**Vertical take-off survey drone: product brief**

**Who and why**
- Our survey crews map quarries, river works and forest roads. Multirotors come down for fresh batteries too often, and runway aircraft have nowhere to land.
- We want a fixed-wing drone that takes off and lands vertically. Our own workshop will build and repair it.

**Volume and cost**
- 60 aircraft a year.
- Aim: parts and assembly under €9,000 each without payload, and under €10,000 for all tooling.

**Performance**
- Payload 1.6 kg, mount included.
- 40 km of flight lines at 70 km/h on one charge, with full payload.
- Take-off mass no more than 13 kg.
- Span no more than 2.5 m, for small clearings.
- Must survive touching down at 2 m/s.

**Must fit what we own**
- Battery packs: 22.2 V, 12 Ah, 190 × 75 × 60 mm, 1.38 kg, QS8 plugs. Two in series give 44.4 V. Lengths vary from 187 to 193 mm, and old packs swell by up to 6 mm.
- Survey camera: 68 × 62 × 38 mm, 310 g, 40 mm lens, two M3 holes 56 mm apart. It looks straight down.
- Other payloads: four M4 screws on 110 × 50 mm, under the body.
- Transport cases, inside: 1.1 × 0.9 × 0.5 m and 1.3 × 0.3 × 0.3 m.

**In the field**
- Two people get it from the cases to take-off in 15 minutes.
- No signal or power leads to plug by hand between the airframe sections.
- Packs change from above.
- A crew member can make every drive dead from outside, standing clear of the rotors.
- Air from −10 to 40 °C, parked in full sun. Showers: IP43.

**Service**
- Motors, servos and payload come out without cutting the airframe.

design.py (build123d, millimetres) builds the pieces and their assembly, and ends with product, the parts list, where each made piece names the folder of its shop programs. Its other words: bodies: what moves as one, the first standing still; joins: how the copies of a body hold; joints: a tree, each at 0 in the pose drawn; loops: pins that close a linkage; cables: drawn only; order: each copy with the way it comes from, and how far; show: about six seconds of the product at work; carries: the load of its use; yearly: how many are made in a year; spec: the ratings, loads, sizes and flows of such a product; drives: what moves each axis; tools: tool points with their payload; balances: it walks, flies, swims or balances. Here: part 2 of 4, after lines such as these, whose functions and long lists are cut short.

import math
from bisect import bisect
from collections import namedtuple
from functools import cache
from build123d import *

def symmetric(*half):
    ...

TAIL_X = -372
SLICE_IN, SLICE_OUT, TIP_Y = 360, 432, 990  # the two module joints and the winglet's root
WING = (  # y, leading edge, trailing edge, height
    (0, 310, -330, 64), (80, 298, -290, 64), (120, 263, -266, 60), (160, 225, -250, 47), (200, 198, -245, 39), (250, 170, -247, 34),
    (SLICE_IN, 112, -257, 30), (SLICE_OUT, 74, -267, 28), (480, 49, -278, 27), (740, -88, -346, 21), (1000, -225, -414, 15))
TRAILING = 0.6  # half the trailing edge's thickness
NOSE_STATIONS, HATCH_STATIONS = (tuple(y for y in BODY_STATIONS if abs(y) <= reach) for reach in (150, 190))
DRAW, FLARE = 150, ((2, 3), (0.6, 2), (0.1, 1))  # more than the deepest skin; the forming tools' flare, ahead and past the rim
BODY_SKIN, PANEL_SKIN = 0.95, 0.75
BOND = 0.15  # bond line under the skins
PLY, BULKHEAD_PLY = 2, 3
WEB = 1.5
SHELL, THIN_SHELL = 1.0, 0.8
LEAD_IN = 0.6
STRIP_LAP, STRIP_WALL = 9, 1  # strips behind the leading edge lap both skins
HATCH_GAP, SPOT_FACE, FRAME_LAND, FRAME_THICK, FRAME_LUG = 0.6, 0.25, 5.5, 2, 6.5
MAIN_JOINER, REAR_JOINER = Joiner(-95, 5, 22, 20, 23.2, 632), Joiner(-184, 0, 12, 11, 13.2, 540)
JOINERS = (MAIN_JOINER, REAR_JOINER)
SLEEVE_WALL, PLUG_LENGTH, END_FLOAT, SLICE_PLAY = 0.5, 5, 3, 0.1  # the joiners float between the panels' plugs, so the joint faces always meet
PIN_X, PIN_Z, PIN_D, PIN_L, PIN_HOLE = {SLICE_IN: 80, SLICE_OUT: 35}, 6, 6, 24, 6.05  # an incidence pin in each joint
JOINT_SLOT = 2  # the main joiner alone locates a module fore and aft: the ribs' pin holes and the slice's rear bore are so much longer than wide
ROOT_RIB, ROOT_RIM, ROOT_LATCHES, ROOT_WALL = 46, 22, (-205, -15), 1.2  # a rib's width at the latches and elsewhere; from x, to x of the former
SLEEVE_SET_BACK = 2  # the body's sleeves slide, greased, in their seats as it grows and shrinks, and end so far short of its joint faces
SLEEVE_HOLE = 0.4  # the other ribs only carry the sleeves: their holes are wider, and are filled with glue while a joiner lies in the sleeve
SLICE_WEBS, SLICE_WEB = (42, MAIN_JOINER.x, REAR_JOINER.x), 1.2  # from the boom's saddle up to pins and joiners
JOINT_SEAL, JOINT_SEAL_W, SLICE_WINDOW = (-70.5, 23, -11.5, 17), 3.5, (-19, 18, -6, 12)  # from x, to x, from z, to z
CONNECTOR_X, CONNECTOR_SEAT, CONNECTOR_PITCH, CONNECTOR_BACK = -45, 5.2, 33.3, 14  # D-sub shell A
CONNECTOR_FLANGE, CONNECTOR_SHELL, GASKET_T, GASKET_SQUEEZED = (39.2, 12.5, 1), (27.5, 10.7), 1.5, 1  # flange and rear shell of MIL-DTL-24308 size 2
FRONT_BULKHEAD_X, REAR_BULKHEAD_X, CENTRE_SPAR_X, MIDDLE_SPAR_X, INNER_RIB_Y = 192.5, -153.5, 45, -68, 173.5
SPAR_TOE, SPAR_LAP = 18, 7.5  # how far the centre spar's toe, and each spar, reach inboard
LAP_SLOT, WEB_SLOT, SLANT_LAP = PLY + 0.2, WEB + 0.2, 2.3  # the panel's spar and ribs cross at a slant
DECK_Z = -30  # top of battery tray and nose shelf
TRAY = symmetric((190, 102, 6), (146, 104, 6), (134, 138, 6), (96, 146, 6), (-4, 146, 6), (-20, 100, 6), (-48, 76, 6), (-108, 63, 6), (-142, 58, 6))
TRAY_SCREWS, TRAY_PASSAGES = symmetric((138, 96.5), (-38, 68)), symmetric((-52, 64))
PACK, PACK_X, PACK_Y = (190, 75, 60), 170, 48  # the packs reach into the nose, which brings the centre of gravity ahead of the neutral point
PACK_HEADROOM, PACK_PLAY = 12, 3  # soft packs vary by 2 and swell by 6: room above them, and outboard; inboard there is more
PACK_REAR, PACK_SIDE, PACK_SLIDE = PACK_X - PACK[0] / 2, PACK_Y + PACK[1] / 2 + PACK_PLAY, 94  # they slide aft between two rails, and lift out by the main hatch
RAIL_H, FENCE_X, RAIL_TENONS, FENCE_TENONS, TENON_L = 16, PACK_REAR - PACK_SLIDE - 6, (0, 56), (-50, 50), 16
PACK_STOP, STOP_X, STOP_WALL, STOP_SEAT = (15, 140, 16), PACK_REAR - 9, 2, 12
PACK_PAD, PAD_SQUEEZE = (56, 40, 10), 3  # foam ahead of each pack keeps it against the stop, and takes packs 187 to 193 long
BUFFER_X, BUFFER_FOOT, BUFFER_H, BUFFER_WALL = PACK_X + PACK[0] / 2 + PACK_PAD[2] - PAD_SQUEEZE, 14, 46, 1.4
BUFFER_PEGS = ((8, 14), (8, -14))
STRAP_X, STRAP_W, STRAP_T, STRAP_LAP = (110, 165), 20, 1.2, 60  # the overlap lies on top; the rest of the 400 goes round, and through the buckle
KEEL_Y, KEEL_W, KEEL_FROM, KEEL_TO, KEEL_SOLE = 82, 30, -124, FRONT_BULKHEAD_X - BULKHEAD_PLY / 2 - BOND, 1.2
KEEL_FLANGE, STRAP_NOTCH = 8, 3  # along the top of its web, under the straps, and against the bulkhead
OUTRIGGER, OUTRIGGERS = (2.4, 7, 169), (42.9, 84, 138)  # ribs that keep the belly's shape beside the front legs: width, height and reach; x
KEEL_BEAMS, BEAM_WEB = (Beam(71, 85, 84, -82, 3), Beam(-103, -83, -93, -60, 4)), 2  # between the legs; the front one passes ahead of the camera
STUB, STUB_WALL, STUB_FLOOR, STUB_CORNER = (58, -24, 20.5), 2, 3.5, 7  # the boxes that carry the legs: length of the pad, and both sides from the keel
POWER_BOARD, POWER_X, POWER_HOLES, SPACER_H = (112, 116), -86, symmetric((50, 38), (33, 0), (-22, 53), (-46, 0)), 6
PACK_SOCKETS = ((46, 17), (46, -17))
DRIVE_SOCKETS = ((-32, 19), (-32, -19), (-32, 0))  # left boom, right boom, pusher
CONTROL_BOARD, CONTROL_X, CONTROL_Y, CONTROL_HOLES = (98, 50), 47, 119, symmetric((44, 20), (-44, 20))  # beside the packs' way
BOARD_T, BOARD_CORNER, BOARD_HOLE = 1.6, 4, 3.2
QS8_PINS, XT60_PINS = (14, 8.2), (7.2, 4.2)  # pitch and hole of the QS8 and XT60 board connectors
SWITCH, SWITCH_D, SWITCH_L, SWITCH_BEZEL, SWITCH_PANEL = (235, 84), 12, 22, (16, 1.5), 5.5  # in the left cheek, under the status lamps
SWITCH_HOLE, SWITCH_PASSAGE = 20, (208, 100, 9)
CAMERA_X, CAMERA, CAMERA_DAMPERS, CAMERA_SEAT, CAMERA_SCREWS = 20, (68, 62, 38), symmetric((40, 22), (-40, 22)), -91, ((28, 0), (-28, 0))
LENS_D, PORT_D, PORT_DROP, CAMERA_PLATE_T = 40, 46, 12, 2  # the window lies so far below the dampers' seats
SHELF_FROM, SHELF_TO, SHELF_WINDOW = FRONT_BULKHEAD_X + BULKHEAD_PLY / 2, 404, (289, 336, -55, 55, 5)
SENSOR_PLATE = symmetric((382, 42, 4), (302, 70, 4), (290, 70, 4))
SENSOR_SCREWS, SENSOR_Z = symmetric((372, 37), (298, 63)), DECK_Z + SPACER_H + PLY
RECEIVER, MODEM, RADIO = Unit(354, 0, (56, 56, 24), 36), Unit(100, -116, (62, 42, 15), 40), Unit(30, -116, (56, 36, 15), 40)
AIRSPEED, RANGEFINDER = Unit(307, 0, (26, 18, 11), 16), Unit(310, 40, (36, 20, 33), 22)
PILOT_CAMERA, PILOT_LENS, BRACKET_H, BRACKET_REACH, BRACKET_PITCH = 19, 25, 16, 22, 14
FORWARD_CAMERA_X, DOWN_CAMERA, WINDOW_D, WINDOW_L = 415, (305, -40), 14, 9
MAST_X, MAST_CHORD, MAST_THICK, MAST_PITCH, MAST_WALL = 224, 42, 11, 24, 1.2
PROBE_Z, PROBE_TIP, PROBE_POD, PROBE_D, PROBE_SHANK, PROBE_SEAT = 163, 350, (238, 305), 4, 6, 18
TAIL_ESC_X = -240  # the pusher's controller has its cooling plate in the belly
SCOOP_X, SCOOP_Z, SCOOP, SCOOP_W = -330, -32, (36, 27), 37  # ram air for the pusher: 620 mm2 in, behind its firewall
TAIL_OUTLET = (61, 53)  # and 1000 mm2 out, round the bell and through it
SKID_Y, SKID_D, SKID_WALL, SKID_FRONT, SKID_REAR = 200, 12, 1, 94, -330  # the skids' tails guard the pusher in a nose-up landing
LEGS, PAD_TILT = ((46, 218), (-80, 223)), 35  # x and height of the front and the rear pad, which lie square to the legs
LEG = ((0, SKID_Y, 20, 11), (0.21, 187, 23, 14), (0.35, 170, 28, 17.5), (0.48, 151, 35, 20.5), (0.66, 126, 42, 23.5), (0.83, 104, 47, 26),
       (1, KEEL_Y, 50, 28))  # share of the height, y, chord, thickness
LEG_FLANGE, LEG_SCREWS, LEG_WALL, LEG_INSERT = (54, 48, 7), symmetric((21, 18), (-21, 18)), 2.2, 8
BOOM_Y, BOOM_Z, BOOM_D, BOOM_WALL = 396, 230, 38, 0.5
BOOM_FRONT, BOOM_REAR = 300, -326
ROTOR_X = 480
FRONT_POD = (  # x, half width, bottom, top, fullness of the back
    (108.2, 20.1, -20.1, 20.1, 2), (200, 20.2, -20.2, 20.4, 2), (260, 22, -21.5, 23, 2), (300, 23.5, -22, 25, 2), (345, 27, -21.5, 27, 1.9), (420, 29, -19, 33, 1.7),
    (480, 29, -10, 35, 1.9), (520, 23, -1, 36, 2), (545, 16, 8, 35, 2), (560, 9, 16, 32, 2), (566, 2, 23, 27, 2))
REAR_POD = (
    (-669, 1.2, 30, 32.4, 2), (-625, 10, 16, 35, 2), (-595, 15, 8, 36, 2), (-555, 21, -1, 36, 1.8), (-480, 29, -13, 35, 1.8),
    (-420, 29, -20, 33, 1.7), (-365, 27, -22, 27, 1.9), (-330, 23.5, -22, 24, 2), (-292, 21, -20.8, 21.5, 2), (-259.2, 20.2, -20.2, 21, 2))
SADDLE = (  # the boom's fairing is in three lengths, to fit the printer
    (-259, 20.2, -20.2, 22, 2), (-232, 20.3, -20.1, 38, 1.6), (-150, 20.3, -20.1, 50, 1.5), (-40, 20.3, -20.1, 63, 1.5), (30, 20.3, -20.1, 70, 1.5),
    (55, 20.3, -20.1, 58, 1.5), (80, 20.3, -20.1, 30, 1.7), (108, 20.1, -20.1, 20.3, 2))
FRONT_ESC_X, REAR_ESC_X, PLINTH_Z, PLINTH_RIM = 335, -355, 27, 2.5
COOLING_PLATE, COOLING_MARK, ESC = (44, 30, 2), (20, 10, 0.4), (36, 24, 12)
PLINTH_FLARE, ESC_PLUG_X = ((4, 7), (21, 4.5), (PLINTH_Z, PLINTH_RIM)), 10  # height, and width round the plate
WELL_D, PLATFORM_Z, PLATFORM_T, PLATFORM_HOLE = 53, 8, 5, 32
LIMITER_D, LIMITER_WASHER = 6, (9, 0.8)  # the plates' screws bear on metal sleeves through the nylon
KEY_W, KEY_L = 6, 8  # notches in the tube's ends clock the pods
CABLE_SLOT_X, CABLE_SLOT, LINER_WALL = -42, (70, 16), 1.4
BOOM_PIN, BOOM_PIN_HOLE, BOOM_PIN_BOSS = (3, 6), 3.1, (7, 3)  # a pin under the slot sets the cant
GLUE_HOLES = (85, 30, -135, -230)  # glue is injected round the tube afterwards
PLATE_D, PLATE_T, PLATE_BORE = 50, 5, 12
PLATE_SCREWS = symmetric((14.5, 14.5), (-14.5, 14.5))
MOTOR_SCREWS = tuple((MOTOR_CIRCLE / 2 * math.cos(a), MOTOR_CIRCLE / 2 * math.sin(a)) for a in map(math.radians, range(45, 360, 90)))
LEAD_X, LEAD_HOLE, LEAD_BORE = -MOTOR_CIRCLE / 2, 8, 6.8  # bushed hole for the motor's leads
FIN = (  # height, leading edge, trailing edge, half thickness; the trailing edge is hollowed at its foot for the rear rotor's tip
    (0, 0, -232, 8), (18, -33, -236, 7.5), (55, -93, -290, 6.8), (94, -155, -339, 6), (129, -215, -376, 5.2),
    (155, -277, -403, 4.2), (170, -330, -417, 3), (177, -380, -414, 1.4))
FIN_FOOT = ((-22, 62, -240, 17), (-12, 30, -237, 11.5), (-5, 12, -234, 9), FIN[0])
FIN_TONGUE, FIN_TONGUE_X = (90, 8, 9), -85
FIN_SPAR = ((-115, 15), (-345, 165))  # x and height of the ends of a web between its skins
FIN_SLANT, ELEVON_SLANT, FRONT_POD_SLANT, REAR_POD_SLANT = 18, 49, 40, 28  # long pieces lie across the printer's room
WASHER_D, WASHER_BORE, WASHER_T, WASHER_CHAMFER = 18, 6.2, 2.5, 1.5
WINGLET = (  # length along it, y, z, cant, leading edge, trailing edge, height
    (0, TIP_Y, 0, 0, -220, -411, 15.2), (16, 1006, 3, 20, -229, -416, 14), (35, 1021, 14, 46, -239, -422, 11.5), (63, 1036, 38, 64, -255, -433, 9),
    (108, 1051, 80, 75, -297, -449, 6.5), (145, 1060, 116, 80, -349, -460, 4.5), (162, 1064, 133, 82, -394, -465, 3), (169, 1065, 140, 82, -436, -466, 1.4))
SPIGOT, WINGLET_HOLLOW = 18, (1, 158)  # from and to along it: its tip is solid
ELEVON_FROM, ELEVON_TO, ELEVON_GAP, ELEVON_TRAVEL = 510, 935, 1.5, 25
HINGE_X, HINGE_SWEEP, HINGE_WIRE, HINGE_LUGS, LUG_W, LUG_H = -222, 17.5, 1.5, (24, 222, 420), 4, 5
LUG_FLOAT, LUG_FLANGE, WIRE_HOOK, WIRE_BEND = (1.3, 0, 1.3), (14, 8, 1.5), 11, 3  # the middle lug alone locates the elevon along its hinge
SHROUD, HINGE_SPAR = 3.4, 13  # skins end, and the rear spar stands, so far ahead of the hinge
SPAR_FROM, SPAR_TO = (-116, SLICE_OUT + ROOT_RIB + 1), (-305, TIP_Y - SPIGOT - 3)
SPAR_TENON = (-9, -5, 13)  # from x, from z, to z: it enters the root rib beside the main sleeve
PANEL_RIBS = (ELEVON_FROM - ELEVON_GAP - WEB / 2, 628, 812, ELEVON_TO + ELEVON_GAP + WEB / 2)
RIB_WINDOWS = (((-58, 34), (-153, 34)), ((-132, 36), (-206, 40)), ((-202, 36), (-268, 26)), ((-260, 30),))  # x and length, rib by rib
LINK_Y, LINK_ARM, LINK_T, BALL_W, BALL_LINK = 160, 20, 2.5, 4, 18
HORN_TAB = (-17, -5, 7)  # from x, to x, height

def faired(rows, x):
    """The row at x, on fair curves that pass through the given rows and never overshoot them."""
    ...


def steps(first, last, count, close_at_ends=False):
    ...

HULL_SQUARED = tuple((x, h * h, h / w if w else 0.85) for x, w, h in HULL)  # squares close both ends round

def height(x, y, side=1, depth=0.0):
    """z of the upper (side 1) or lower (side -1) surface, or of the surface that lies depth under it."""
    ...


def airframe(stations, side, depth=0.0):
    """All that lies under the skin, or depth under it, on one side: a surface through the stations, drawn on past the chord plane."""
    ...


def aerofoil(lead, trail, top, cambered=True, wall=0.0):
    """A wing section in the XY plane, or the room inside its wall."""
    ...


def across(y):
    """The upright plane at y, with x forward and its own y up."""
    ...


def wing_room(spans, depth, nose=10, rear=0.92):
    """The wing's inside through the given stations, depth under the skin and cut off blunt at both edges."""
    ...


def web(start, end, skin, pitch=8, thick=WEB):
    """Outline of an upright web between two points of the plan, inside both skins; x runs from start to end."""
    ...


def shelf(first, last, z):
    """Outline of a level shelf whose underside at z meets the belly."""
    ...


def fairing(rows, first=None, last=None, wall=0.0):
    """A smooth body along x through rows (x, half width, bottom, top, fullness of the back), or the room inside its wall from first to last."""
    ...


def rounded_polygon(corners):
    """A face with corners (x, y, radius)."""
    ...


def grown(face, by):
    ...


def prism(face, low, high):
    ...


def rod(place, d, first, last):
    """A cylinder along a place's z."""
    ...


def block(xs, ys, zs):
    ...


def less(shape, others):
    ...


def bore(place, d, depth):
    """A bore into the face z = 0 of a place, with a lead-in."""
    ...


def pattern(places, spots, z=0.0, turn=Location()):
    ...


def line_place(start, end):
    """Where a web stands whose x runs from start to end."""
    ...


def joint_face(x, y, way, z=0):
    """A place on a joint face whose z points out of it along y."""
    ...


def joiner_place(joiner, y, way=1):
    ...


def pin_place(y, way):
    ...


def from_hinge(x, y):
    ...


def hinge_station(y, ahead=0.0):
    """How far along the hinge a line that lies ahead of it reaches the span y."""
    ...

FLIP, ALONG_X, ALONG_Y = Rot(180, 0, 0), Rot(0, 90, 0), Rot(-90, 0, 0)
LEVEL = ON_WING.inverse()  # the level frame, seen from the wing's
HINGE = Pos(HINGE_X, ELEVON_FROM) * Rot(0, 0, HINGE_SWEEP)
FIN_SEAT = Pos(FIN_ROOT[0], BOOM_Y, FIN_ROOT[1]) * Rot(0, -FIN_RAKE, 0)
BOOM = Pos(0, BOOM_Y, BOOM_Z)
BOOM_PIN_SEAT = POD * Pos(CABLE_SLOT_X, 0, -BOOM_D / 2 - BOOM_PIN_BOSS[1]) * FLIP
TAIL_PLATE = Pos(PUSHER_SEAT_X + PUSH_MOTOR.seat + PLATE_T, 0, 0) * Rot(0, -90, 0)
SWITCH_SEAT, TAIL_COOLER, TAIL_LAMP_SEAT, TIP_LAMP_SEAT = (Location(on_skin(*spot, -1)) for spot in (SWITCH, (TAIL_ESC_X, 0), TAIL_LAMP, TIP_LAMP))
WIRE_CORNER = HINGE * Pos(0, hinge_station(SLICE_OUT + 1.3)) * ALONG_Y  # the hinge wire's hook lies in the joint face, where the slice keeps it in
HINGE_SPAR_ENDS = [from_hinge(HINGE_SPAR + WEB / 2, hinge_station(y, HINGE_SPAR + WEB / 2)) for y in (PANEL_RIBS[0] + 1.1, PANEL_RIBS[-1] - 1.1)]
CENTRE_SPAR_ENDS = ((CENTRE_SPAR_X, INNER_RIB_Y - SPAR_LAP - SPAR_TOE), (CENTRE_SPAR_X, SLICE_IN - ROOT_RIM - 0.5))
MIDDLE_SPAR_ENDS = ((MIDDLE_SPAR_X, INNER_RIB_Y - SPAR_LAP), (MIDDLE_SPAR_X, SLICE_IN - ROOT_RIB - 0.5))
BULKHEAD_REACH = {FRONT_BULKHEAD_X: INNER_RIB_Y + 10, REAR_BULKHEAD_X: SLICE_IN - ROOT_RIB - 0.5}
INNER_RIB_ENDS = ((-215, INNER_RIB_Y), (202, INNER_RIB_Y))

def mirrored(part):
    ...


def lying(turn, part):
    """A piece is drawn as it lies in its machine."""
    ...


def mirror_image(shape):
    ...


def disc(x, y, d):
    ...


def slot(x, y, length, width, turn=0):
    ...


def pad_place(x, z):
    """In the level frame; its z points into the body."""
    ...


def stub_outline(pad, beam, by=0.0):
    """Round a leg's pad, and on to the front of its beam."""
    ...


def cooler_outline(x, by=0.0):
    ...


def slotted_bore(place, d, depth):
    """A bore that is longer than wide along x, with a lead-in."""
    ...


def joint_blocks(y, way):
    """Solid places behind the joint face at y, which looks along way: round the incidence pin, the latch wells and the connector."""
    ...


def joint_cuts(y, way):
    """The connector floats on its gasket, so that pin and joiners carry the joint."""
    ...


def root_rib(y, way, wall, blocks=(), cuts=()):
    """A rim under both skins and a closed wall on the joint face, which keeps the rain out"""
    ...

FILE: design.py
@cache
def make_left_panel_rib():
    """A yoke ties the spar's tenon to the main sleeve; a bush guides the hinge wire, and a groove takes its hook."""
    back, hook = SLICE_OUT + ROOT_RIB, joint_face(WIRE_CORNER.position.X, SLICE_OUT, -1)
    yoke = block((SPAR_FROM[0] - 10, MAIN_JOINER.x + 14), (back - 3, back + 1), (-DRAW, DRAW))
    socket = line_place(SPAR_FROM, SPAR_TO) * block((SPAR_TENON[0] - 1, 0), (-WEB_SLOT / 2, WEB_SLOT / 2), (SPAR_TENON[1] - 0.15, SPAR_TENON[2] + 0.15))
    return root_rib(SLICE_OUT, -1, PANEL_SKIN, [yoke, rod(WIRE_CORNER, 5.5, -3, 16), hook * block((-WIRE_HOOK - 5, 5), (-4.5, 4.5), (-5, 1))],
                    [socket, rod(WIRE_CORNER, HINGE_WIRE + 0.5, -4, 17), hook * block((-WIRE_HOOK, 1), (-1.3, 1.3), (-2.5, 1)),
                     hook * block((-6, -1), (-1.3, 1.3), (-4, 1)), rod(hook * Pos(-WIRE_HOOK, 0), 6, -3.8, 1)])


def make_right_panel_rib():
    return mirrored(make_left_panel_rib())



def upright_web(outline, holes, thick=WEB):
    """Stands in the XZ plane, its thickness about y = 0."""
    with BuildPart() as sheet:
        with BuildSketch(Plane.XZ):
            add(outline)
            add(holes, mode=Mode.SUBTRACT)
        extrude(amount=thick / 2, both=True)
    return sheet.part


def flat_sheet(outline, holes, thick=PLY):
    with BuildPart() as sheet:
        with BuildSketch():
            add(outline)
            add(holes, mode=Mode.SUBTRACT)
        extrude(amount=-thick)
    return sheet.part


def window(x0, x1, y0, y1, radius=0.0):
    corners = [(x0, y0), (x1, y0), (x1, y1), (x0, y1)]
    return rounded_polygon([(*c, radius) for c in corners]) if radius else Face(Wire.make_polygon(corners))


def lap(x, side, width=WEB_SLOT):
    """One half of a cross lap, open upward (side 1) or downward."""
    return window(x - width / 2, x + width / 2, *sorted((-side * 0.1, side * DRAW)))


def bulkhead(x, windows, thick=WEB):
    reach = BULKHEAD_REACH[x]
    return upright_web(Pos(-reach, 0) * web((x, -reach), (x, reach), BODY_SKIN, 5, thick), [lap(INNER_RIB_Y, 1), lap(-INNER_RIB_Y, 1), *windows], thick)


def make_front_bulkhead():
    """The packs slide over its sill; its lintel clears them when they have swollen."""
    door = window(-PACK_SIDE, PACK_SIDE, DECK_Z, DECK_Z + PACK[2] + PACK_HEADROOM, 4)
    return bulkhead(FRONT_BULKHEAD_X, [door, window(-56, 56, 52, 88, 17), window(-50, 50, -86, -48, 18), disc(128, 8, 34), disc(-128, 8, 34)], BULKHEAD_PLY)


def make_rear_bulkhead():
    return bulkhead(REAR_BULKHEAD_X, [window(-40, 40, -38, 40, 26), *(slot(y, 0, 50, 16) for y in (-270, -212, -130, 130, 212, 270))])


def make_inner_rib():
    first = INNER_RIB_ENDS[0][0]
    holes = [*(disc(j.x, j.z, j.sleeve + SLEEVE_HOLE) for j in JOINERS), slot(CONNECTOR_X, 0, 32, 26), slot(7, 5, 50, 36), slot(112, 7, 104, 38),
             lap(FRONT_BULKHEAD_X, -1, BULKHEAD_PLY + 0.2), *(lap(x, -1) for x in (CENTRE_SPAR_X, MIDDLE_SPAR_X, REAR_BULKHEAD_X))]
    return upright_web(Pos(first, 0) * web(*INNER_RIB_ENDS, BODY_SKIN), holes)


def make_centre_spar():
    """Its toe passes under the main hatch's frame, and laps an outrigger of the keel."""
    rib = SPAR_TOE + SPAR_LAP
    return upright_web(web(*CENTRE_SPAR_ENDS, BODY_SKIN), [window(-9, SPAR_TOE, -24, DRAW, 6), lap(rib, 1), slot(rib + 44, 6, 60, 32), slot(rib + 118, 5, 64, 24)])


def make_middle_spar():
    """Halves the widest field of the skins."""
    return upright_web(web(*MIDDLE_SPAR_ENDS, BODY_SKIN), [lap(SPAR_LAP, 1), slot(SPAR_LAP + 40, 3, 52, 28), slot(SPAR_LAP + 102, 3, 52, 24)])


def spar_share(y):
    return (y - SPAR_FROM[1]) / (SPAR_TO[1] - SPAR_FROM[1])


def make_panel_spar():
    length = math.dist(SPAR_FROM, SPAR_TO)
    outline = web(SPAR_FROM, SPAR_TO, PANEL_SKIN, 40)
    outline += window(SPAR_TENON[0], 1, *SPAR_TENON[1:])
    return upright_web(outline, [lap(spar_share(y) * length, 1, SLANT_LAP) for y in PANEL_RIBS])


def lug_places():
    return [HINGE * Pos(0, y) for y in HINGE_LUGS]


def make_hinge_spar():
    first = (HINGE.inverse() * Pos(*HINGE_SPAR_ENDS[0])).position.Y
    return upright_web(web(*HINGE_SPAR_ENDS, PANEL_SKIN, 40),
                       [window(y - first - LUG_W / 2 - 0.1, y - first + LUG_W / 2 + 0.1, -LUG_H / 2 - 0.1, LUG_H / 2 + 0.1) for y in HINGE_LUGS])


def rib_passage(y):
    """Where the leads cross a rib, ahead of the main sleeve."""
    lead, trail, top = faired(WING, y)
    return lead - (0.11 if y == PANEL_RIBS[1] else 0.17) * (lead - trail), y, 0.2 * top


def panel_rib(number):
    """The first and the last close the elevon's bay; the two between end at the hinge spar."""
    y = PANEL_RIBS[number]
    lead, trail, top = faired(WING, y)
    closing = y in (PANEL_RIBS[0], PANEL_RIBS[-1])
    rear = trail + 0.05 * (lead - trail) + 9 if closing else from_hinge(HINGE_SPAR + WEB + 0.4, hinge_station(y, HINGE_SPAR + WEB))[0]
    spar = SPAR_FROM[0] + spar_share(y) * (SPAR_TO[0] - SPAR_FROM[0])
    holes = [lap(spar, -1, SLANT_LAP), slot(*rib_passage(y)[::2], 0.1 * (lead - trail), 0.6 * top)]
    holes += [slot(x, (height(x, y) + height(x, y, -1)) / 2, long, round(height(x, y) - height(x, y, -1)) - 14) for x, long in RIB_WINDOWS[number]]
    holes += [disc(j.x, j.z, j.sleeve + SLEEVE_HOLE) for j in JOINERS if y < j.reach]
    holes += [slot(from_hinge(0, hinge_station(y))[0], 0, 5.5, 4)] if number == 0 else []  # for the hinge wire
    return upright_web(Pos(rear, 0) * web((rear, y), (lead - STRIP_LAP - 2, y), PANEL_SKIN, 5), holes)


def make_first_rib():
    return panel_rib(0)


def make_second_rib():
    return panel_rib(1)


def make_third_rib():
    return panel_rib(2)


def make_fourth_rib():
    return panel_rib(3)


def bolt_holes(spots, x=0, y=0, d=3.4):
    return [disc(x + a, y + b, d) for a, b in spots]


def mortise(x, y, turn):
    return Pos(x, y) * Rot(0, 0, turn) * window(-TENON_L / 2 - 0.1, TENON_L / 2 + 0.1, -LAP_SLOT / 2, LAP_SLOT / 2)


def unit_screws(*units):
    return [(unit.x + s * unit.pitch / 2, unit.y) for unit in units for s in (1, -1)]


def make_battery_tray():
    straps = [window(x - STRAP_W / 2 - 1, x + STRAP_W / 2 + 1, y - 1.6, y + 1.6)
              for x in STRAP_X for y in (side * (PACK_Y + s * (PACK[1] + STRAP_T) / 2) for side in (1, -1) for s in (1, -1))]
    lightening = [*(window(-12, 54, y - 27, y + 27, 12) for y in (PACK_Y, -PACK_Y)), *(window(-122, -62, y - 17, y + 17, 10) for y in (26, -26)),
                  window(CONTROL_X - 34, CONTROL_X + 34, CONTROL_Y - 16, CONTROL_Y + 17, 8), window(100, 130, 100, 132, 8)]
    mortises = [*(mortise(x, side * (PACK_SIDE + PLY / 2), 0) for x in RAIL_TENONS for side in (1, -1)), *(mortise(FENCE_X, y, 90) for y in FENCE_TENONS)]
    return flat_sheet(rounded_polygon(TRAY), [
        *straps, *lightening, *mortises, *bolt_holes([*TRAY_SCREWS, *unit_screws(MODEM, RADIO), (STOP_X, 0)]), *bolt_holes(POWER_HOLES, POWER_X),
        *bolt_holes(CONTROL_HOLES, CONTROL_X, CONTROL_Y), *bolt_holes(TRAY_PASSAGES, d=8)])


def guide(first, last, tenons):
    """Stands on the tray, with its tenons in it."""
    with BuildPart() as board_on_edge:
        with BuildSketch(Plane.XZ) as side:
            add(window(first, last, 0, RAIL_H))
            fillet(side.vertices().group_by(Axis.Y)[-1], 4)
            with Locations(*((x, 0) for x in tenons)):
                Rectangle(TENON_L, 2 * PLY)
        extrude(amount=PLY / 2, both=True)
    return board_on_edge.part


def make_pack_rail():
    return guide(FENCE_X + PLY / 2, PACK_REAR, RAIL_TENONS)


def make_pack_fence():
    """Ends the packs' way ahead of the power board."""
    return guide(-PACK_SIDE - PLY, PACK_SIDE + PLY, FENCE_TENONS)


def make_pack_stop():
    """Drops over a standoff behind both packs; its bevel pushes them into their pads"""
    long, wide, high = PACK_STOP
    face = PACK_REAR - STOP_X
    with BuildPart() as stop:
        with BuildSketch():
            add(rounded_polygon(symmetric((face, wide / 2, 1.5), (face - 4, wide / 2, 1.5), (face - long, 6, 4))))
            add([rounded_polygon([(x, side * y, 0.8) for x, y in ((face - STOP_WALL, 7), (face - STOP_WALL, wide / 2 - 6), (face - long + STOP_WALL + 0.2, 7))])
                 for side in (1, -1)], mode=Mode.SUBTRACT)
        extrude(amount=high)
        with BuildSketch(Plane.XZ):
            Polygon((face - 1.2, 0), (face, 0), (face, 4), align=None)
        extrude(amount=wide / 2, both=True, mode=Mode.SUBTRACT)
        add([bore(FLIP, 6.8, SPACER_H + 0.4), rod(Location(), 3.4, 0, high), rod(Location(), 7, STOP_SEAT, high)], mode=Mode.SUBTRACT)
    return stop.part


def make_pack_buffer():
    """Stands on the nose shelf with two pegs in it, and carries a pack's pad"""
    wide = PACK_PAD[0] + 2
    with BuildPart() as buffer:
        with BuildSketch(Plane.YZ) as face:
            Rectangle(wide, BUFFER_H, align=(Align.CENTER, Align.MIN))
            fillet(face.vertices().group_by(Axis.Y)[-1], 5)
        extrude(amount=BUFFER_WALL)
        Box(BUFFER_FOOT, wide, BUFFER_WALL, align=(Align.MIN, Align.CENTER, Align.MIN))
        with BuildSketch(*(Plane.XZ.offset(y) for y in (6 - wide / 2, 0, wide / 2 - 6))):
            Polygon((0, 0), (BUFFER_FOOT, 0), (BUFFER_FOOT, BUFFER_WALL), (BUFFER_WALL, BUFFER_H - 2), (0, BUFFER_H - 2), align=None)
        extrude(amount=SHELL / 2, both=True)
        with Locations(*BUFFER_PEGS):
            Cylinder(1.5, PLY, align=(Align.CENTER, Align.CENTER, Align.MAX))
    return buffer.part


def make_pack_pad():
    """At its free thickness; the pack squeezes it by a third"""
    wide, high, thick = PACK_PAD
    with BuildPart() as pad:
        with BuildSketch():
            RectangleRounded(high, wide, 4)
        extrude(amount=-thick)
    return pad.part


BRACKETS = (Pos(FORWARD_CAMERA_X - BRACKET_REACH, 0, DECK_Z), Pos(DOWN_CAMERA[0] + BRACKET_REACH, DOWN_CAMERA[1], SENSOR_Z - PLY) * Rot(0, 180, 0))
BRACKET_SCREWS = ((0, BRACKET_PITCH / 2), (0, -BRACKET_PITCH / 2))
MAST_SCREW, MAST_PEG = (MAST_X + MAST_PITCH / 2, 0), (MAST_X - MAST_PITCH / 2, 0)


def bracket_screws(place):
    return [(p.position.X, p.position.Y) for p in pattern([place], BRACKET_SCREWS)]


def make_nose_shelf():
    spots = [*SENSOR_SCREWS, MAST_SCREW, MAST_PEG, *bracket_screws(BRACKETS[0])]
    pegs = [hole for y in (PACK_Y, -PACK_Y) for hole in bolt_holes(BUFFER_PEGS, BUFFER_X, y)]
    return flat_sheet(shelf(SHELF_FROM + 0.1, SHELF_TO, DECK_Z - PLY),
                      [*bolt_holes(spots), *pegs, disc(MAST_X, 0, 9), disc(*SWITCH_PASSAGE), window(*SHELF_WINDOW), window(346, 382, -24, 24, 10),
                       *(window(226, 262, y - 20, y + 20, 12) for y in (PACK_Y, -PACK_Y))])


def make_sensor_plate():
    """Lifts out through the nose hatch with all that it carries."""
    return flat_sheet(rounded_polygon(SENSOR_PLATE), bolt_holes([*SENSOR_SCREWS, *unit_screws(RECEIVER, AIRSPEED, RANGEFINDER), *bracket_screws(BRACKETS[1])]))


def make_camera_plate():
    """Carries the camera on four dampers"""
    return flat_sheet(window(-47, 47, -27.5, 27.5, 5), [disc(0, 0, LENS_D + 3), *bolt_holes(CAMERA_DAMPERS), *bolt_holes(CAMERA_SCREWS)], CAMERA_PLATE_T)


def board(size, holes, sockets=()):
    with BuildPart() as bare:
        with BuildSketch():
            RectangleRounded(*size, BOARD_CORNER)
            with Locations(*holes):
                Circle(BOARD_HOLE / 2, mode=Mode.SUBTRACT)
            for places, (pitch, hole), turn in sockets:
                with Locations(*places), PolarLocations(pitch / 2, 2, turn):
                    Circle(hole / 2, mode=Mode.SUBTRACT)
        extrude(amount=BOARD_T)
    return bare.part


def make_power_board():
    return board(POWER_BOARD, POWER_HOLES, ((PACK_SOCKETS, QS8_PINS, 90), (DRIVE_SOCKETS, XT60_PINS, 0)))


def make_flight_controller():
    return board(CONTROL_BOARD, CONTROL_HOLES)


# ---- Tubes

def tube(d, wall, length):
    with BuildPart() as stock:
        with BuildSketch():
            Circle(d / 2)
            Circle(d / 2 - wall, mode=Mode.SUBTRACT)
        extrude(amount=length)
    return stock.part


BODY_SLEEVE = 2 * (SLICE_IN - SLEEVE_SET_BACK)


def panel_sleeve_length(joiner):
    return joiner.reach + END_FLOAT + PLUG_LENGTH - SLICE_OUT - 0.5


def sleeve(joiner, length):
    return tube(joiner.sleeve, SLEEVE_WALL, length)


def plug(d, wall, cap):
    """Closes a tube's end at z = 0."""
    with BuildPart() as stopper:
        Cylinder(d / 2 - wall - 0.1, PLUG_LENGTH, align=(Align.CENTER, Align.CENTER, Align.MAX))
        chamfer(stopper.edges().sort_by(Axis.Z)[0], LEAD_IN)
        Cylinder(d / 2, cap, align=(Align.CENTER, Align.CENTER, Align.MIN))
        fillet(stopper.edges().sort_by(Axis.Z)[-1], cap * 0.6)
    return stopper.part


def make_main_sleeve_plug():
    return plug(MAIN_JOINER.sleeve, SLEEVE_WALL, 1.5)


def make_rear_sleeve_plug():
    return plug(REAR_JOINER.sleeve, SLEEVE_WALL, 1.5)


def make_skid_plug():
    return plug(SKID_D, SKID_WALL, 2.5)

def make_boom_tube():
    with BuildPart() as boom:
        with BuildSketch(Plane.YZ.offset(BOOM_REAR)):
            Circle(BOOM_D / 2)
            Circle(BOOM_D / 2 - BOOM_WALL, mode=Mode.SUBTRACT)
        extrude(amount=BOOM_FRONT - BOOM_REAR)
        with BuildSketch():
            with Locations((BOOM_FRONT, 0), (BOOM_REAR, 0)):
                SlotOverall(2 * KEY_L, KEY_W)
            with Locations((CABLE_SLOT_X, 0)):
                SlotOverall(*CABLE_SLOT)
        extrude(amount=BOOM_D, mode=Mode.SUBTRACT)
        with Locations((CABLE_SLOT_X, 0)):
            Cylinder(BOOM_PIN_HOLE / 2, BOOM_D, align=(Align.CENTER, Align.CENTER, Align.MAX), mode=Mode.SUBTRACT)
    return boom.part


def make_slot_liner():
    """Keeps the leads off the edge of the boom's slot, and lies flush with the tube"""
    with BuildPart() as liner:
        with BuildSketch():
            SlotOverall(*(size - 0.2 for size in CABLE_SLOT))
            SlotOverall(*(size - 0.2 - 2 * LINER_WALL for size in CABLE_SLOT), mode=Mode.SUBTRACT)
        extrude(amount=BOOM_D)
        with BuildSketch(Plane.YZ):
            Circle(BOOM_D / 2)
            Circle(BOOM_D / 2 - 3, mode=Mode.SUBTRACT)
        extrude(amount=CABLE_SLOT[0], both=True, mode=Mode.INTERSECT)
    return liner.part


HINGE_WIRE_END = HINGE_LUGS[-1] + 12
WIRE_LENGTH = HINGE_WIRE_END - hinge_station(WIRE_CORNER.position.Y)
WIRE_TIP = Vector(-WIRE_HOOK, 0, 0).rotate(Axis.Y, HINGE_SWEEP)


def make_hinge_wire():
    """Not bonded: with the panel off, it is drawn out by its hook and frees the elevon."""
    with BuildPart() as wire:
        with BuildLine():
            FilletPolyline((0, 0, WIRE_LENGTH), (0, 0, 0), WIRE_TIP, radius=WIRE_BEND)
        with BuildSketch(Plane.XY.offset(WIRE_LENGTH)):
            Circle(HINGE_WIRE / 2)
        sweep()
        chamfer([edge for face in wire.faces().filter_by(GeomType.PLANE) for edge in face.edges()], 0.5)
    return wire.part


# ---- Keel, legs, probe mast, tail mount

def belly(depth):
    return airframe(HATCH_STATIONS, -1, BODY_SKIN + BOND + depth)


def leg_root(inset):
    return Face(Wire.make_ellipse(LEG[-1][2] / 2 - inset, LEG[-1][3] / 2 - inset))


def beam_section(beam):
    """In the XZ plane: two flanges and a web."""
    deck = DECK_Z - PLY
    with BuildSketch(Plane.XZ) as section:
        add(window(beam.web - BEAM_WEB / 2, beam.web + BEAM_WEB / 2, beam.low, deck))
        add([window(beam.rear, beam.front, z, z + beam.flange) for z in (beam.low, deck - beam.flange)])
    return section.sketch.face()


def stub(leg_pad, beam):
    """A closed box that reaches through the skin; its floor is the leg's pad, with a pilot and four inserts. The beam's web and flanges run on through it."""
    pad, deck = LEVEL * pad_place(*leg_pad), DECK_Z - PLY
    above = lambda floor: pad * block((-60, 90), (-60, 90), (floor, DRAW))
    screws, middle = pattern([pad], LEG_SCREWS), pad.position.X
    kept = [Solid.extrude(beam_section(beam), (0, DRAW, 0)), block((beam.web - 1.5, beam.web + 1.5), (0, DRAW), (-DRAW, 0)),
            *(rod(p, 10, 0, LEG_INSERT + 3.5) for p in screws)]
    kept += [block((middle - 0.8, middle + 0.8), (0, DRAW), (-DRAW, 0))] if middle < beam.rear else []  # a wall across the pad keeps the box square
    solid = (prism(stub_outline(leg_pad, beam), -DRAW, deck + 6) & above(0)) - (belly(0.6) & block((-DRAW, DRAW), (0, DRAW), (deck, 0)))
    corner = block((beam.rear, beam.front), (KEEL_Y + STUB[1], KEEL_Y + STUB[1] + STUB_CORNER), (beam.low, deck))
    room = less(prism(stub_outline(leg_pad, beam, -STUB_WALL), -DRAW, deck - STUB_WALL) & above(STUB_FLOOR), kept)
    powder = [rod(Pos(middle + x, KEEL_Y, deck), 6, -4, 1) for x in (-22, 14)]
    return [solid, corner, pad * prism(leg_root(LEG_WALL + 0.4), -2.5, 1)], [room, *powder, *(rod(p, 5, -1, LEG_INSERT + 2) for p in screws)]


def keel_runner():
    """Lies in the belly: two stubs reach through the skin for the legs; a web ties them to the front bulkhead, and carries the tray with two posts."""
    deck = DECK_Z - PLY
    posts = [Pos(x, y, deck) for x, y in TRAY_SCREWS if y > 0]
    wide, high, reach = OUTRIGGER
    along = lambda first, last, width, zs: block((first, last), (KEEL_Y - width / 2, KEEL_Y + width / 2), zs)
    standing = [along(KEEL_FROM + 40, KEEL_TO + 1, SHELL, (-DRAW, deck)), along(KEEL_TO - KEEL_SOLE, KEEL_TO + 1, 2 * KEEL_FLANGE, (-DRAW, deck)),
                along(0, KEEL_TO + 1, KEEL_FLANGE, (deck - STRAP_NOTCH - KEEL_SOLE, deck - STRAP_NOTCH)), *(rod(p, 8, -DRAW, 0) for p in posts)]
    outriggers = [(block((x - wide / 2, x + wide / 2), (KEEL_Y, reach), (-DRAW, -1)) & belly(0)) - Pos(0, 0, high) * belly(0)
                  - prism(grown(rounded_polygon(TRAY), 1), deck, 0) for x in OUTRIGGERS]
    with BuildPart() as runner:
        with BuildSketch(Plane.XY.offset(-1)):
            add(window(KEEL_FROM, KEEL_TO, KEEL_Y - KEEL_W / 2, KEEL_Y + KEEL_W / 2, 8))
            add([Pos(0, 2.5) * stub_outline(pad, beam, 6) for pad, beam in zip(LEGS, KEEL_BEAMS)])
        extrude(amount=-DRAW)
        add(belly(0), mode=Mode.INTERSECT)
        add(less(belly(KEEL_SOLE), standing), mode=Mode.SUBTRACT)
        add(outriggers)
        for pad, beam in zip(LEGS, KEEL_BEAMS):
            solids, hollows = stub(pad, beam)
            add(solids)
            for hollow in hollows:
                add(hollow, mode=Mode.SUBTRACT)
        add([block((x - STRAP_W / 2 - 2, x + STRAP_W / 2 + 2), (0, DRAW), (deck - STRAP_NOTCH, 0)) for x in STRAP_X], mode=Mode.SUBTRACT)
        add([rod(p, 4, -7, 1) for p in posts], mode=Mode.SUBTRACT)
    return runner.part


def make_keel():
    """Two runners, and two beams that take the legs' moment from one to the other"""
    runner = keel_runner()
    with BuildPart() as keel:
        for beam in KEEL_BEAMS:
            extrude(beam_section(beam), KEEL_Y + STUB[1] + STUB_WALL / 2, both=True)
        add([runner, mirror_image(runner)])
    return keel.part


def make_cooler_seat():
    """Holds the cooling plate of the pusher's controller in the stream under the belly"""
    with BuildPart() as seat:
        add(prism(cooler_outline(TAIL_ESC_X, PLINTH_RIM + 9), -DRAW, -1))
        add(belly(0), mode=Mode.INTERSECT)
        add(belly(FRAME_THICK), mode=Mode.SUBTRACT)
        add(prism(cooler_outline(TAIL_ESC_X, PLINTH_RIM), -DRAW, -1) & TAIL_COOLER * block((-40, 40), (-40, 40), (-6.5, 0)))
        add([TAIL_COOLER * prism(cooler_outline(0, by), low, 1) for by, low in ((0.2, 0.2 - COOLING_PLATE[2]), (-1.8, -12))], mode=Mode.SUBTRACT)
    return seat.part


def make_switch_seat():
    """Gives the key switch a flat seat in the cheek"""
    with BuildPart() as seat:
        add(rod(SWITCH_SEAT, SWITCH_HOLE + 12, -12, 0))
        add(belly(0), mode=Mode.INTERSECT)
        add(belly(FRAME_THICK), mode=Mode.SUBTRACT)
        add(rod(SWITCH_SEAT, SWITCH_HOLE - 0.4, -SWITCH_PANEL, -0.4))
        add([rod(SWITCH_SEAT, SWITCH_D + 0.4, -SWITCH_PANEL - 1, 1), rod(SWITCH_SEAT, SWITCH_BEZEL[0] + 0.6, -SWITCH_BEZEL[1], 1)], mode=Mode.SUBTRACT)
    return seat.part


def leg(pad_z):
    """A hollow arch from the skid's eye up to a flange with a screw in each corner; it serves both sides."""
    foot, pad = SKID_D / 2 + 1.5, Plane(pad_place(0, pad_z))
    spine = lambda share: Vector(0, faired(LEG, share)[0], foot + share * (pad_z - foot))
    with BuildPart() as arch:
        with BuildSketch(pad):
            RectangleRounded(*LEG_FLANGE[:2], 6)
            with Locations(*LEG_SCREWS):
                Circle(2.25, mode=Mode.SUBTRACT)
        extrude(amount=-LEG_FLANGE[2])
        with BuildSketch(Plane.YZ):
            with Locations((SKID_Y, foot)):
                Circle(foot)
        extrude(amount=LEG[0][2] / 2 + 1.5, both=True)
        for first, wall, mode in ((0, 0, Mode.ADD), (0.12, LEG_WALL, Mode.SUBTRACT)):
            for share in steps(first, 1, 14):
                _, chord, thick = faired(LEG, share)
                with BuildSketch(pad if share > 0.99 else Plane(spine(share), x_dir=(1, 0, 0), z_dir=spine(share + 0.04) - spine(max(share - 0.04, 0)))):
                    Ellipse(chord / 2 - wall, thick / 2 - wall)
            loft(mode=mode)
        add(bore(Pos(LEG[0][2] / 2 + 1.5, SKID_Y, foot) * ALONG_X, SKID_D + 0.25, 30), mode=Mode.SUBTRACT)
    return arch.part


def make_front_leg():
    return leg(LEGS[0][1])


def make_rear_leg():
    return leg(LEGS[1][1])


PROBE = LEVEL * Pos(PROBE_POD[1], 0, PROBE_Z) * Rot(0, 90, 0)
MAST_KNEE = -108


def make_probe_mast():
    pod_length = PROBE_POD[1] - PROBE_POD[0]
    heel = (PROBE * Pos(0, 0, -pod_length / 2 - 6)).position
    with BuildPart() as mast:
        extrude(Pos(0, 0, DECK_Z - PLY) * slot(MAST_X, 0, MAST_CHORD, MAST_THICK), MAST_KNEE - DECK_Z + PLY, dir=(0, 0, 1))
        loft([Pos(0, 0, MAST_KNEE) * slot(MAST_X, 0, MAST_CHORD, MAST_THICK), Pos(0, 0, heel.Z) * slot(heel.X, 0, 34, 8)])
        with BuildSketch(Plane(PROBE * Rot(90, 0, 0))):
            with BuildLine():
                Spline((PROBE_SHANK / 2 + 1.2, 0), (6.2, -18), (7, -36), (5.5, -55), (1, -pod_length))
                Polyline((1, -pod_length), (0, -pod_length), (0, 0), (PROBE_SHANK / 2 + 1.2, 0))
            make_face()
        revolve(axis=Axis(PROBE.position, PROBE.z_axis.direction))
        add([rod(PROBE, PROBE_SHANK + 0.2, -PROBE_SEAT, 1), rod(PROBE, PROBE_SHANK - 0.4, -pod_length / 2 - 9, 0)], mode=Mode.SUBTRACT)
        room = slot(MAST_X, 0, MAST_CHORD - 2 * MAST_WALL, MAST_THICK - 2 * MAST_WALL)
        loft([Pos(0, 0, MAST_KNEE) * room, Pos(0, 0, heel.Z - 1) * slot(heel.X + 3, 0, 20, 5)], mode=Mode.SUBTRACT)
        add([prism(room, MAST_KNEE, DECK_Z - PLY - 10), prism(slot(MAST_X, 0, 12, 5.5), MAST_KNEE, 0)], mode=Mode.SUBTRACT)  # way for the hoses
        add(rod(Pos(*MAST_SCREW, DECK_Z - PLY), 2.3, -8, 1), mode=Mode.SUBTRACT)
        add(rod(Pos(*MAST_PEG, DECK_Z - PLY), 3, 0, PLY))
    return mast.part


def make_camera_bracket():
    half = PILOT_CAMERA / 2
    with BuildPart() as bracket:
        Box(10, 2 * half + 4, 8, align=(Align.CENTER, Align.CENTER, Align.MIN))
        for side in (1, -1):
            with BuildSketch(Plane.XZ.offset(side * half)):
                Polygon((-5, 0), (5, 0), (BRACKET_REACH + 4, BRACKET_H - 4), (BRACKET_REACH + 4, BRACKET_H + 4),
                        (BRACKET_REACH - 4, BRACKET_H + 4), (-5, 8), align=None)
                with Locations((BRACKET_REACH, BRACKET_H)):
                    Circle(1.2, mode=Mode.SUBTRACT)
            extrude(amount=side * 2)
        with Locations(*BRACKET_SCREWS):
            Cylinder(1.15, 20, mode=Mode.SUBTRACT)
    return bracket.part


def tail_section(x, inset):
    square, ratio = faired(HULL_SQUARED, x)
    with BuildSketch(Plane.YZ.offset(x)) as section:
        Ellipse(math.sqrt(square) / ratio - inset, math.sqrt(square) + TRAILING - inset)
    return section.sketch


def scoop(inset, rise):
    """A quarter ellipse under the belly, open ahead; its walls rise into the cup."""
    with BuildPart() as duct:
        with BuildSketch(Plane.XZ):
            with Locations((SCOOP_X, SCOOP_Z)):
                Ellipse(SCOOP[0] - inset, SCOOP[1] - inset)
                Rectangle(2 * SCOOP[0], 2 * SCOOP[1], align=(Align.MAX, Align.MAX), mode=Mode.INTERSECT)
                Rectangle(SCOOP[0] - inset, rise, align=(Align.MAX, Align.MIN))
        extrude(amount=SCOOP_W / 2 - inset, both=True)
    return duct.part


def make_tail_mount():
    """A lip that ends the tail cone, a cup under the skins with its air scoop, and the firewall that keeps the rain out of the body."""
    depth, wall_x = BODY_SKIN + BOND + 0.05, TAIL_PLATE.position.X
    cup = [tail_section(x, depth) for x in steps(TAIL_X, wall_x + PLATFORM_T, 4)]
    firewall = Solid.make_loft([section.wire() for section in cup]) & block((wall_x - 1.5, 0), (-60, 60), (-60, 60))
    with BuildPart() as mount:
        loft([tail_section(x, inset) for x, inset in ((TAIL_X - 5, 3), (TAIL_X - 3, 0.6), (TAIL_X, 0))])
        loft(cup)
        add(scoop(0, 6))
        loft([tail_section(x, depth + SHELL) for x in steps(TAIL_X + 10, wall_x - 1.5, 2)], mode=Mode.SUBTRACT)
        add(scoop(1.4, 12) - firewall, mode=Mode.SUBTRACT)
        with BuildSketch(Plane.YZ.offset(TAIL_X + 14)):
            Ellipse(TAIL_OUTLET[0] / 2, TAIL_OUTLET[1] / 2)
        extrude(amount=-20, mode=Mode.SUBTRACT)
        add(Solid.make_loft([tail_section(x, depth + SHELL).wire() for x in (wall_x + 0.5, wall_x + PLATFORM_T + 1)]) - rod(TAIL_PLATE, PLATE_D + 3, -10, 1), mode=Mode.SUBTRACT)
        add([rod(TAIL_PLATE, PLATE_D + 0.3, 0, 2), rod(TAIL_PLATE, PLATFORM_HOLE, -10, 1)], mode=Mode.SUBTRACT)
        add([rod(p, LIMITER_D + 0.2, -10, 1) for p in pattern([TAIL_PLATE], PLATE_SCREWS)], mode=Mode.SUBTRACT)
    return mount.part


# ---- Boom module

def pod(rows, way, tube_end, esc_x, room, slant):
    """Round the tube's axis; way is 1 for the front pod and -1 for the rear."""
    mouth = rows[0 if way > 0 else -1][0]
    motor = Pos(way * ROTOR_X, 0, PLATFORM_Z)
    plinth = cooler_outline(esc_x)
    kept = [block((way * ROTOR_X - 29, way * ROTOR_X + 29), (-40, 40), (PLATFORM_Z - PLATFORM_T, PLATFORM_Z + 1.5)),
            *(rod(p, LIMITER_WASHER[0] + 3, -40, 0) for p in pattern([motor], PLATE_SCREWS)), block((tube_end - way * 10, tube_end + way * 2), (-40, 40), (-40, 40)),
            prism(grown(plinth, PLINTH_RIM + 1), PLINTH_Z - 8, 50)]
    socket = Pos(mouth, 0, 0) * Rot(0, -90 * way, 0)
    key = block((tube_end - way * (KEY_L - KEY_W / 2), tube_end + way), (0.15 - KEY_W / 2, KEY_W / 2 - 0.15), (BOOM_D / 2 - 2, 30))
    with BuildPart() as shell:
        add(fairing(rows))
        add(Solid.make_loft([Pos(0, 0, z) * grown(plinth, by).outer_wire() for z, by in PLINTH_FLARE]))
        add(less(fairing(rows, *room, SHELL), kept), mode=Mode.SUBTRACT)
        add([prism(grown(plinth, 0.2), PLINTH_Z - COOLING_PLATE[2] + 0.2, 50), prism(grown(plinth, -1.8), 0, 50)], mode=Mode.SUBTRACT)
        add([bore(socket, BOOM_D + 0.25, abs(tube_end - mouth)) - key, rod(socket, BOOM_D - 6, -abs(tube_end - mouth) - 4, 0)], mode=Mode.SUBTRACT)
        add([rod(motor, WELL_D, 1.5, 50), rod(motor, PLATE_D + 0.3, 0, 2), rod(motor, PLATFORM_HOLE, -PLATFORM_T - 1, 1)], mode=Mode.SUBTRACT)
        for place in pattern([motor], PLATE_SCREWS):
            add([rod(place, LIMITER_D + 0.2, -10, 1), rod(place, LIMITER_WASHER[0] + 0.6, -50, -PLATFORM_T)], mode=Mode.SUBTRACT)
        add(rod(Pos(way * 400, 0, 0), 5, -40, 0), mode=Mode.SUBTRACT)  # drain
    return lying(Rot(0, 0, slant), shell.part)


def make_front_pod():
    return pod(FRONT_POD, 1, BOOM_FRONT, FRONT_ESC_X, (235, 560), FRONT_POD_SLANT)


def make_rear_pod():
    return pod(REAR_POD, -1, BOOM_REAR, REAR_ESC_X, (-650, -328.5), REAR_POD_SLANT)


def fin_section(place, z, lead, trail, half, wall=0.0):
    return place * Pos(0, 0, z) * aerofoil(lead, trail, half, False, wall)


def fin_tongue(by=0.0):
    return slot(FIN_TONGUE_X, 0, FIN_TONGUE[0] + 2 * by, FIN_TONGUE[1] + 2 * by)


def joint_seal_outline(by=0.0):
    return grown(window(*JOINT_SEAL, JOINT_SEAL_W + 1), by)


def make_joint_seal():
    """At its free thickness; the joint squeezes it by a third round connector and window"""
    return flat_sheet(joint_seal_outline(), [joint_seal_outline(-JOINT_SEAL_W)], GASKET_T)


@cache
def make_left_slice():
    """The wing between the two joints, with the fin's foot above and the boom's pylon below; a window in each face gives access to the leads."""
    axis = LEVEL * BOOM
    joints = ((SLICE_IN, -1), (SLICE_OUT, 1))
    span = (SLICE_IN, SLICE_OUT)
    in_face = lambda outline, y, way, depth: across(y) * prism(outline, *sorted((-way, way * depth)))
    wing = [across(y) * aerofoil(*faired(WING, y)) for y in steps(*span, 3)]
    webs = [*(block((x - SLICE_WEB / 2, x + SLICE_WEB / 2), span, (-DRAW, DRAW)) for x in SLICE_WEBS),
            block((SLICE_WEBS[0], DRAW), (BOOM_Y - SLICE_WEB / 2, BOOM_Y + SLICE_WEB / 2), (-DRAW, DRAW))]
    bushes = [rod(joiner_place(MAIN_JOINER, SLICE_IN), MAIN_JOINER.d + 3, 0, 80),
              joiner_place(REAR_JOINER, SLICE_IN) * prism(slot(0, 0, REAR_JOINER.d + JOINT_SLOT + 3, REAR_JOINER.d + 3), 0, 80)]
    kept = [*(b for joint in joints for b in joint_blocks(*joint)), *bushes, *webs,
            *(in_face(joint_seal_outline(1.2), *joint, GASKET_SQUEEZED + SHELL) for joint in joints), FIN_SEAT * prism(fin_tongue(1.4), -FIN_TONGUE[2] - 1.8, 1)]
    room = wing_room(steps(SLICE_IN + ROOT_WALL, SLICE_OUT - ROOT_WALL, 3), THIN_SHELL, 6, 0.93)
    pylon_room = axis * (fairing(SADDLE, -245, 76, SHELL) & block((-300, 100), (-30, 30), (9, 90)))
    foot_room = Solid.make_loft([fin_section(FIN_SEAT, z, *faired(FIN_FOOT, z), 1.4) for z in (-20, -12, -5, -1.2)])
    powder = [rod(Pos(SLICE_WEBS[0], BOOM_Y + y, 5) * ALONG_X, 12, -3, 3) for y in (-16, 16)]
    with BuildPart() as module:
        add(Solid.make_loft(wing))
        add(axis * fairing(SADDLE))
        add(rod(LEVEL * BOOM_PIN_SEAT, BOOM_PIN_BOSS[0], -BOOM_PIN_BOSS[1], 0))
        add(Solid.make_loft([fin_section(FIN_SEAT, *row) for row in FIN_FOOT]))
        add(less(room + pylon_room + foot_room, kept), mode=Mode.SUBTRACT)
        add([*(cut for joint in joints for cut in joint_cuts(*joint)), FIN_SEAT * prism(fin_tongue(0.15), -FIN_TONGUE[2] - 0.5, 1), *powder], mode=Mode.SUBTRACT)
        for y, way in joints:
            add([bore(joiner_place(MAIN_JOINER, y, way), MAIN_JOINER.d + SLICE_PLAY, 37), bore(pin_place(y, way), PIN_HOLE, PIN_L / 2),
                 slotted_bore(joiner_place(REAR_JOINER, y, way), REAR_JOINER.d + SLICE_PLAY, 37)], mode=Mode.SUBTRACT)
            add(in_face(joint_seal_outline(0.2), y, way, GASKET_SQUEEZED), mode=Mode.SUBTRACT)
            add(in_face(window(*SLICE_WINDOW, 4), y, way, 4), mode=Mode.SUBTRACT)
        add(bore(axis * Pos(SADDLE[-1][0], 0, 0) * ALONG_X, BOOM_D + 0.25, 400), mode=Mode.SUBTRACT)
        add([rod(LEVEL * BOOM_PIN_SEAT, BOOM_PIN_HOLE, -4, 2), *(rod(axis * Pos(x, 0), 3, -30, 0) for x in GLUE_HOLES)], mode=Mode.SUBTRACT)
    return module.part


def make_right_slice():
    return mirrored(make_left_slice())


FIN_SLANTED = Rot(0, FIN_SLANT, 0)


def make_fin():
    heights = (0, 12, 30, 55, 80, 105, 128, 146, 160, 169, 174, 177)
    spar = FIN_SLANTED * Rot(90, 0, 0) * line_place(*FIN_SPAR) * block((0, math.dist(*FIN_SPAR)), (-THIN_SHELL / 2, THIN_SHELL / 2), (-10, 10))
    with BuildPart() as fin:
        add(Solid.make_loft([fin_section(FIN_SLANTED, z, *faired(FIN, z)) for z in heights]))
        add(FIN_SLANTED * prism(fin_tongue(), -FIN_TONGUE[2], 1))
        add(Solid.make_loft([fin_section(FIN_SLANTED, z, *faired(FIN, z), THIN_SHELL) for z in steps(1.5, 165, 12)]) - spar, mode=Mode.SUBTRACT)
        add(FIN_SLANTED * prism(fin_tongue(-1.5), -FIN_TONGUE[2] - 1, 3), mode=Mode.SUBTRACT)
    return fin.part


def make_motor_plate():
    with BuildPart() as plate:
        with BuildSketch():
            Circle(PLATE_D / 2)
            Circle(PLATE_BORE / 2, mode=Mode.SUBTRACT)
        extrude(amount=PLATE_T)
        with Locations(*((x, y, PLATE_T) for x, y in MOTOR_SCREWS)):
            Hole(1.7)
        with Locations((LEAD_X, 0, PLATE_T)):
            Hole(LEAD_HOLE / 2)
        with Locations(*((x, y, PLATE_T) for x, y in PLATE_SCREWS)):
            Hole(1.5)
    return plate.part


def make_cooling_plate():
    with BuildPart() as plate:
        with BuildSketch():
            RectangleRounded(*COOLING_PLATE[:2], 2)
        extrude(amount=-COOLING_PLATE[2])
        with BuildSketch():
            RectangleRounded(*COOLING_MARK[:2], 2)
        extrude(amount=-COOLING_MARK[2], mode=Mode.SUBTRACT)
    return plate.part


def make_propeller_washer():
    with BuildPart() as washer:
        with BuildSketch(Plane.XZ):
            Polygon((WASHER_BORE / 2, 0), (WASHER_D / 2, 0), (WASHER_D / 2, WASHER_T - WASHER_CHAMFER),
                    (WASHER_D / 2 - WASHER_CHAMFER, WASHER_T), (WASHER_BORE / 2, WASHER_T), align=None)
        revolve(axis=Axis.Z)
    return washer.part


# ---- Outer panel

def winglet_section(length, wall=0.0):
    y, z, cant, lead, trail, top = faired(WINGLET, length)
    return Pos(0, y, z) * Rot(cant, 0, 0) * Location(across(0)) * aerofoil(lead, trail, top, True, wall)


@cache
def make_left_winglet():
    lengths = steps(0, WINGLET[-1][0], 30, True)
    with BuildPart() as winglet:
        add(Solid.make_loft([winglet_section(s) for s in lengths]))
        add(wing_room(steps(TIP_Y - SPIGOT, TIP_Y, 2), PANEL_SKIN + BOND, 6, 0.88))
        add(Solid.make_loft([winglet_section(s, THIN_SHELL) for s in lengths if WINGLET_HOLLOW[0] < s < WINGLET_HOLLOW[1]]), mode=Mode.SUBTRACT)
        add(wing_room(steps(TIP_Y - SPIGOT, TIP_Y + 4, 2), PANEL_SKIN + BOND + SHELL, 20, 0.78), mode=Mode.SUBTRACT)
    return winglet.part


def make_right_winglet():
    return mirrored(make_left_winglet())


ELEVON_SLANTED = Rot(0, 0, -ELEVON_SLANT)


def elevon_section(y, wall=0.0):
    """A round nose about the hinge and two straight flanks to the trailing edge."""
    radius = height(*from_hinge(0, y)) - 0.45 - wall
    chord = 50
    for _ in range(4):
        x, span = from_hinge(-chord, y)
        chord += x - faired(WING, span)[1]
    chord -= 11 * wall
    edge = TRAILING - 0.1
    lean = math.asin((radius - edge) / chord)
    top, low = (Vector(-radius * math.sin(lean), y, s * radius * math.cos(lean)) for s in (1, -1))
    corners = [low, Vector(-chord, y, -edge), Vector(-chord, y, edge), top]
    return Wire([Edge.make_three_point_arc(top, (radius, y, 0), low), *(Edge.make_line(p, q) for p, q in zip(corners, corners[1:]))])


@cache
def make_left_elevon():
    length = hinge_station(ELEVON_TO)
    between = lambda inset: HINGE.inverse() * block((-500, 0), (ELEVON_FROM + inset, ELEVON_TO - inset), (-20, 20))
    knuckles = [block((-6, 12), (y - 12, y + 8), (-12, 12)) for y in HINGE_LUGS]
    horn_seat = block((HORN_TAB[0] - 2, HORN_TAB[1] + 2), (LINK_Y - 3, LINK_Y + 3), (-12, 12))
    swing = Face(Wire.make_polygon([(-1, 0, 2.6), (-3, 0, 0), (-1, 0, -2.6), (1, 0, -3.8), (14, 0, -14), (14, 0, 14), (1, 0, 3.8)]))
    with BuildPart() as surface:
        add(Solid.make_loft([elevon_section(y) for y in (-5, length + 16)], True))
        add(between(0), mode=Mode.INTERSECT)
        add((Solid.make_loft([elevon_section(y, THIN_SHELL) for y in (-5, length + 16)], True) & between(1.2)).cut(*knuckles, horn_seat), mode=Mode.SUBTRACT)
        for y, play in zip(HINGE_LUGS, LUG_FLOAT):  # each slot flares ahead, and a funnel leads the wire into each knuckle
            half = LUG_W / 2 + 0.3 + play
            plan = Face(Wire.make_polygon([(-4, y - half), (2, y - half), (14, y - half - 4), (14, y + half), (-4, y + half)]))
            add(Solid.extrude(Pos(0, y - 9) * swing, (0, 18, 0)) & prism(plan, -15, 15), mode=Mode.SUBTRACT)
            add([rod(ALONG_Y, LUG_H + 1.2, y - half, y + half), Pos(0, y - 12.5) * ALONG_Y * Solid.make_cone(4, 1, 5),
                 bore(Pos(0, y + half) * ALONG_Y * FLIP, HINGE_WIRE + 0.25, 9)], mode=Mode.SUBTRACT)
        add([rod(ALONG_Y, HINGE_WIRE + 0.25, 5, HINGE_WIRE_END), *(rod(Pos(x, y) * ALONG_Y, 4.5, -6, 6) for x, y in ((0, 0), (-10, 3), (-10, length + 3)))],
            mode=Mode.SUBTRACT)  # hinge bore; the ways in for the wire and out for the powder
        add(block((HORN_TAB[0] - 0.1, HORN_TAB[1] + 0.1), (LINK_Y - LINK_T / 2 - 0.1, LINK_Y + LINK_T / 2 + 0.1), (-12, HORN_TAB[2] - 6)), mode=Mode.SUBTRACT)
    return lying(ELEVON_SLANTED, surface.part)


def make_right_elevon():
    return mirrored(make_left_elevon())


def make_hinge_lug():
    """Goes through the hinge spar from ahead, and bears on it with its flange."""
    front = HINGE_SPAR + WEB
    with BuildPart() as lug:
        with BuildSketch(Plane.XZ):
            Circle(LUG_H / 2)
            Polygon((0, -1.8), (HINGE_SPAR - 3, -1.8), (HINGE_SPAR - 1, -LUG_H / 2), (front, -LUG_H / 2), (front, LUG_H / 2),
                    (HINGE_SPAR - 1, LUG_H / 2), (HINGE_SPAR - 3, 1.8), (0, 1.8), align=None)
        extrude(amount=LUG_W / 2, both=True)
        with BuildSketch(Plane.YZ.offset(front)):
            RectangleRounded(*LUG_FLANGE[:2], 1.5)
        extrude(amount=LUG_FLANGE[2])
        add([bore(Rot(turn, 0, 0) * Pos(0, 0, LUG_W / 2), HINGE_WIRE + 0.1, LUG_W / 2 + 0.5) for turn in (90, -90)], mode=Mode.SUBTRACT)
    return lug.part


def make_horn():
    first, last, high = HORN_TAB
    with BuildPart() as horn:
        with BuildSketch(Plane.XZ):
            Polygon((first, high - 6), (first, -9), (-3, -LINK_ARM - 2.6), (2.5, -LINK_ARM + 3.1), (last, -10), (last, high - 6), align=None)
            with Locations((0, -LINK_ARM)):
                Circle(4.2)
                Circle(1, mode=Mode.SUBTRACT)
        extrude(amount=LINK_T / 2, both=True)
    return horn.part


# ---- Bought parts

ON_FLOOR = (Align.CENTER, Align.CENTER, Align.MIN)
HANGING = (Align.CENTER, Align.CENTER, Align.MAX)


@cache
def screw(d, length, head_d, head_h, key):
    """A socket screw whose head bears on z = 0; low heads are domed."""
    with BuildPart() as bolt:
        Cylinder(head_d / 2, head_h, align=ON_FLOOR)
        fillet(bolt.edges().sort_by(Axis.Z)[-1], head_h * (0.75 if head_h < 0.9 * d else 0.1))
        Cylinder(d / 2, length, align=HANGING)
        with BuildSketch(Plane.XY.offset(head_h)):
            RegularPolygon(key / 2, 6, major_radius=False)
        extrude(amount=-0.6 * head_h, mode=Mode.SUBTRACT)
    return bolt.part
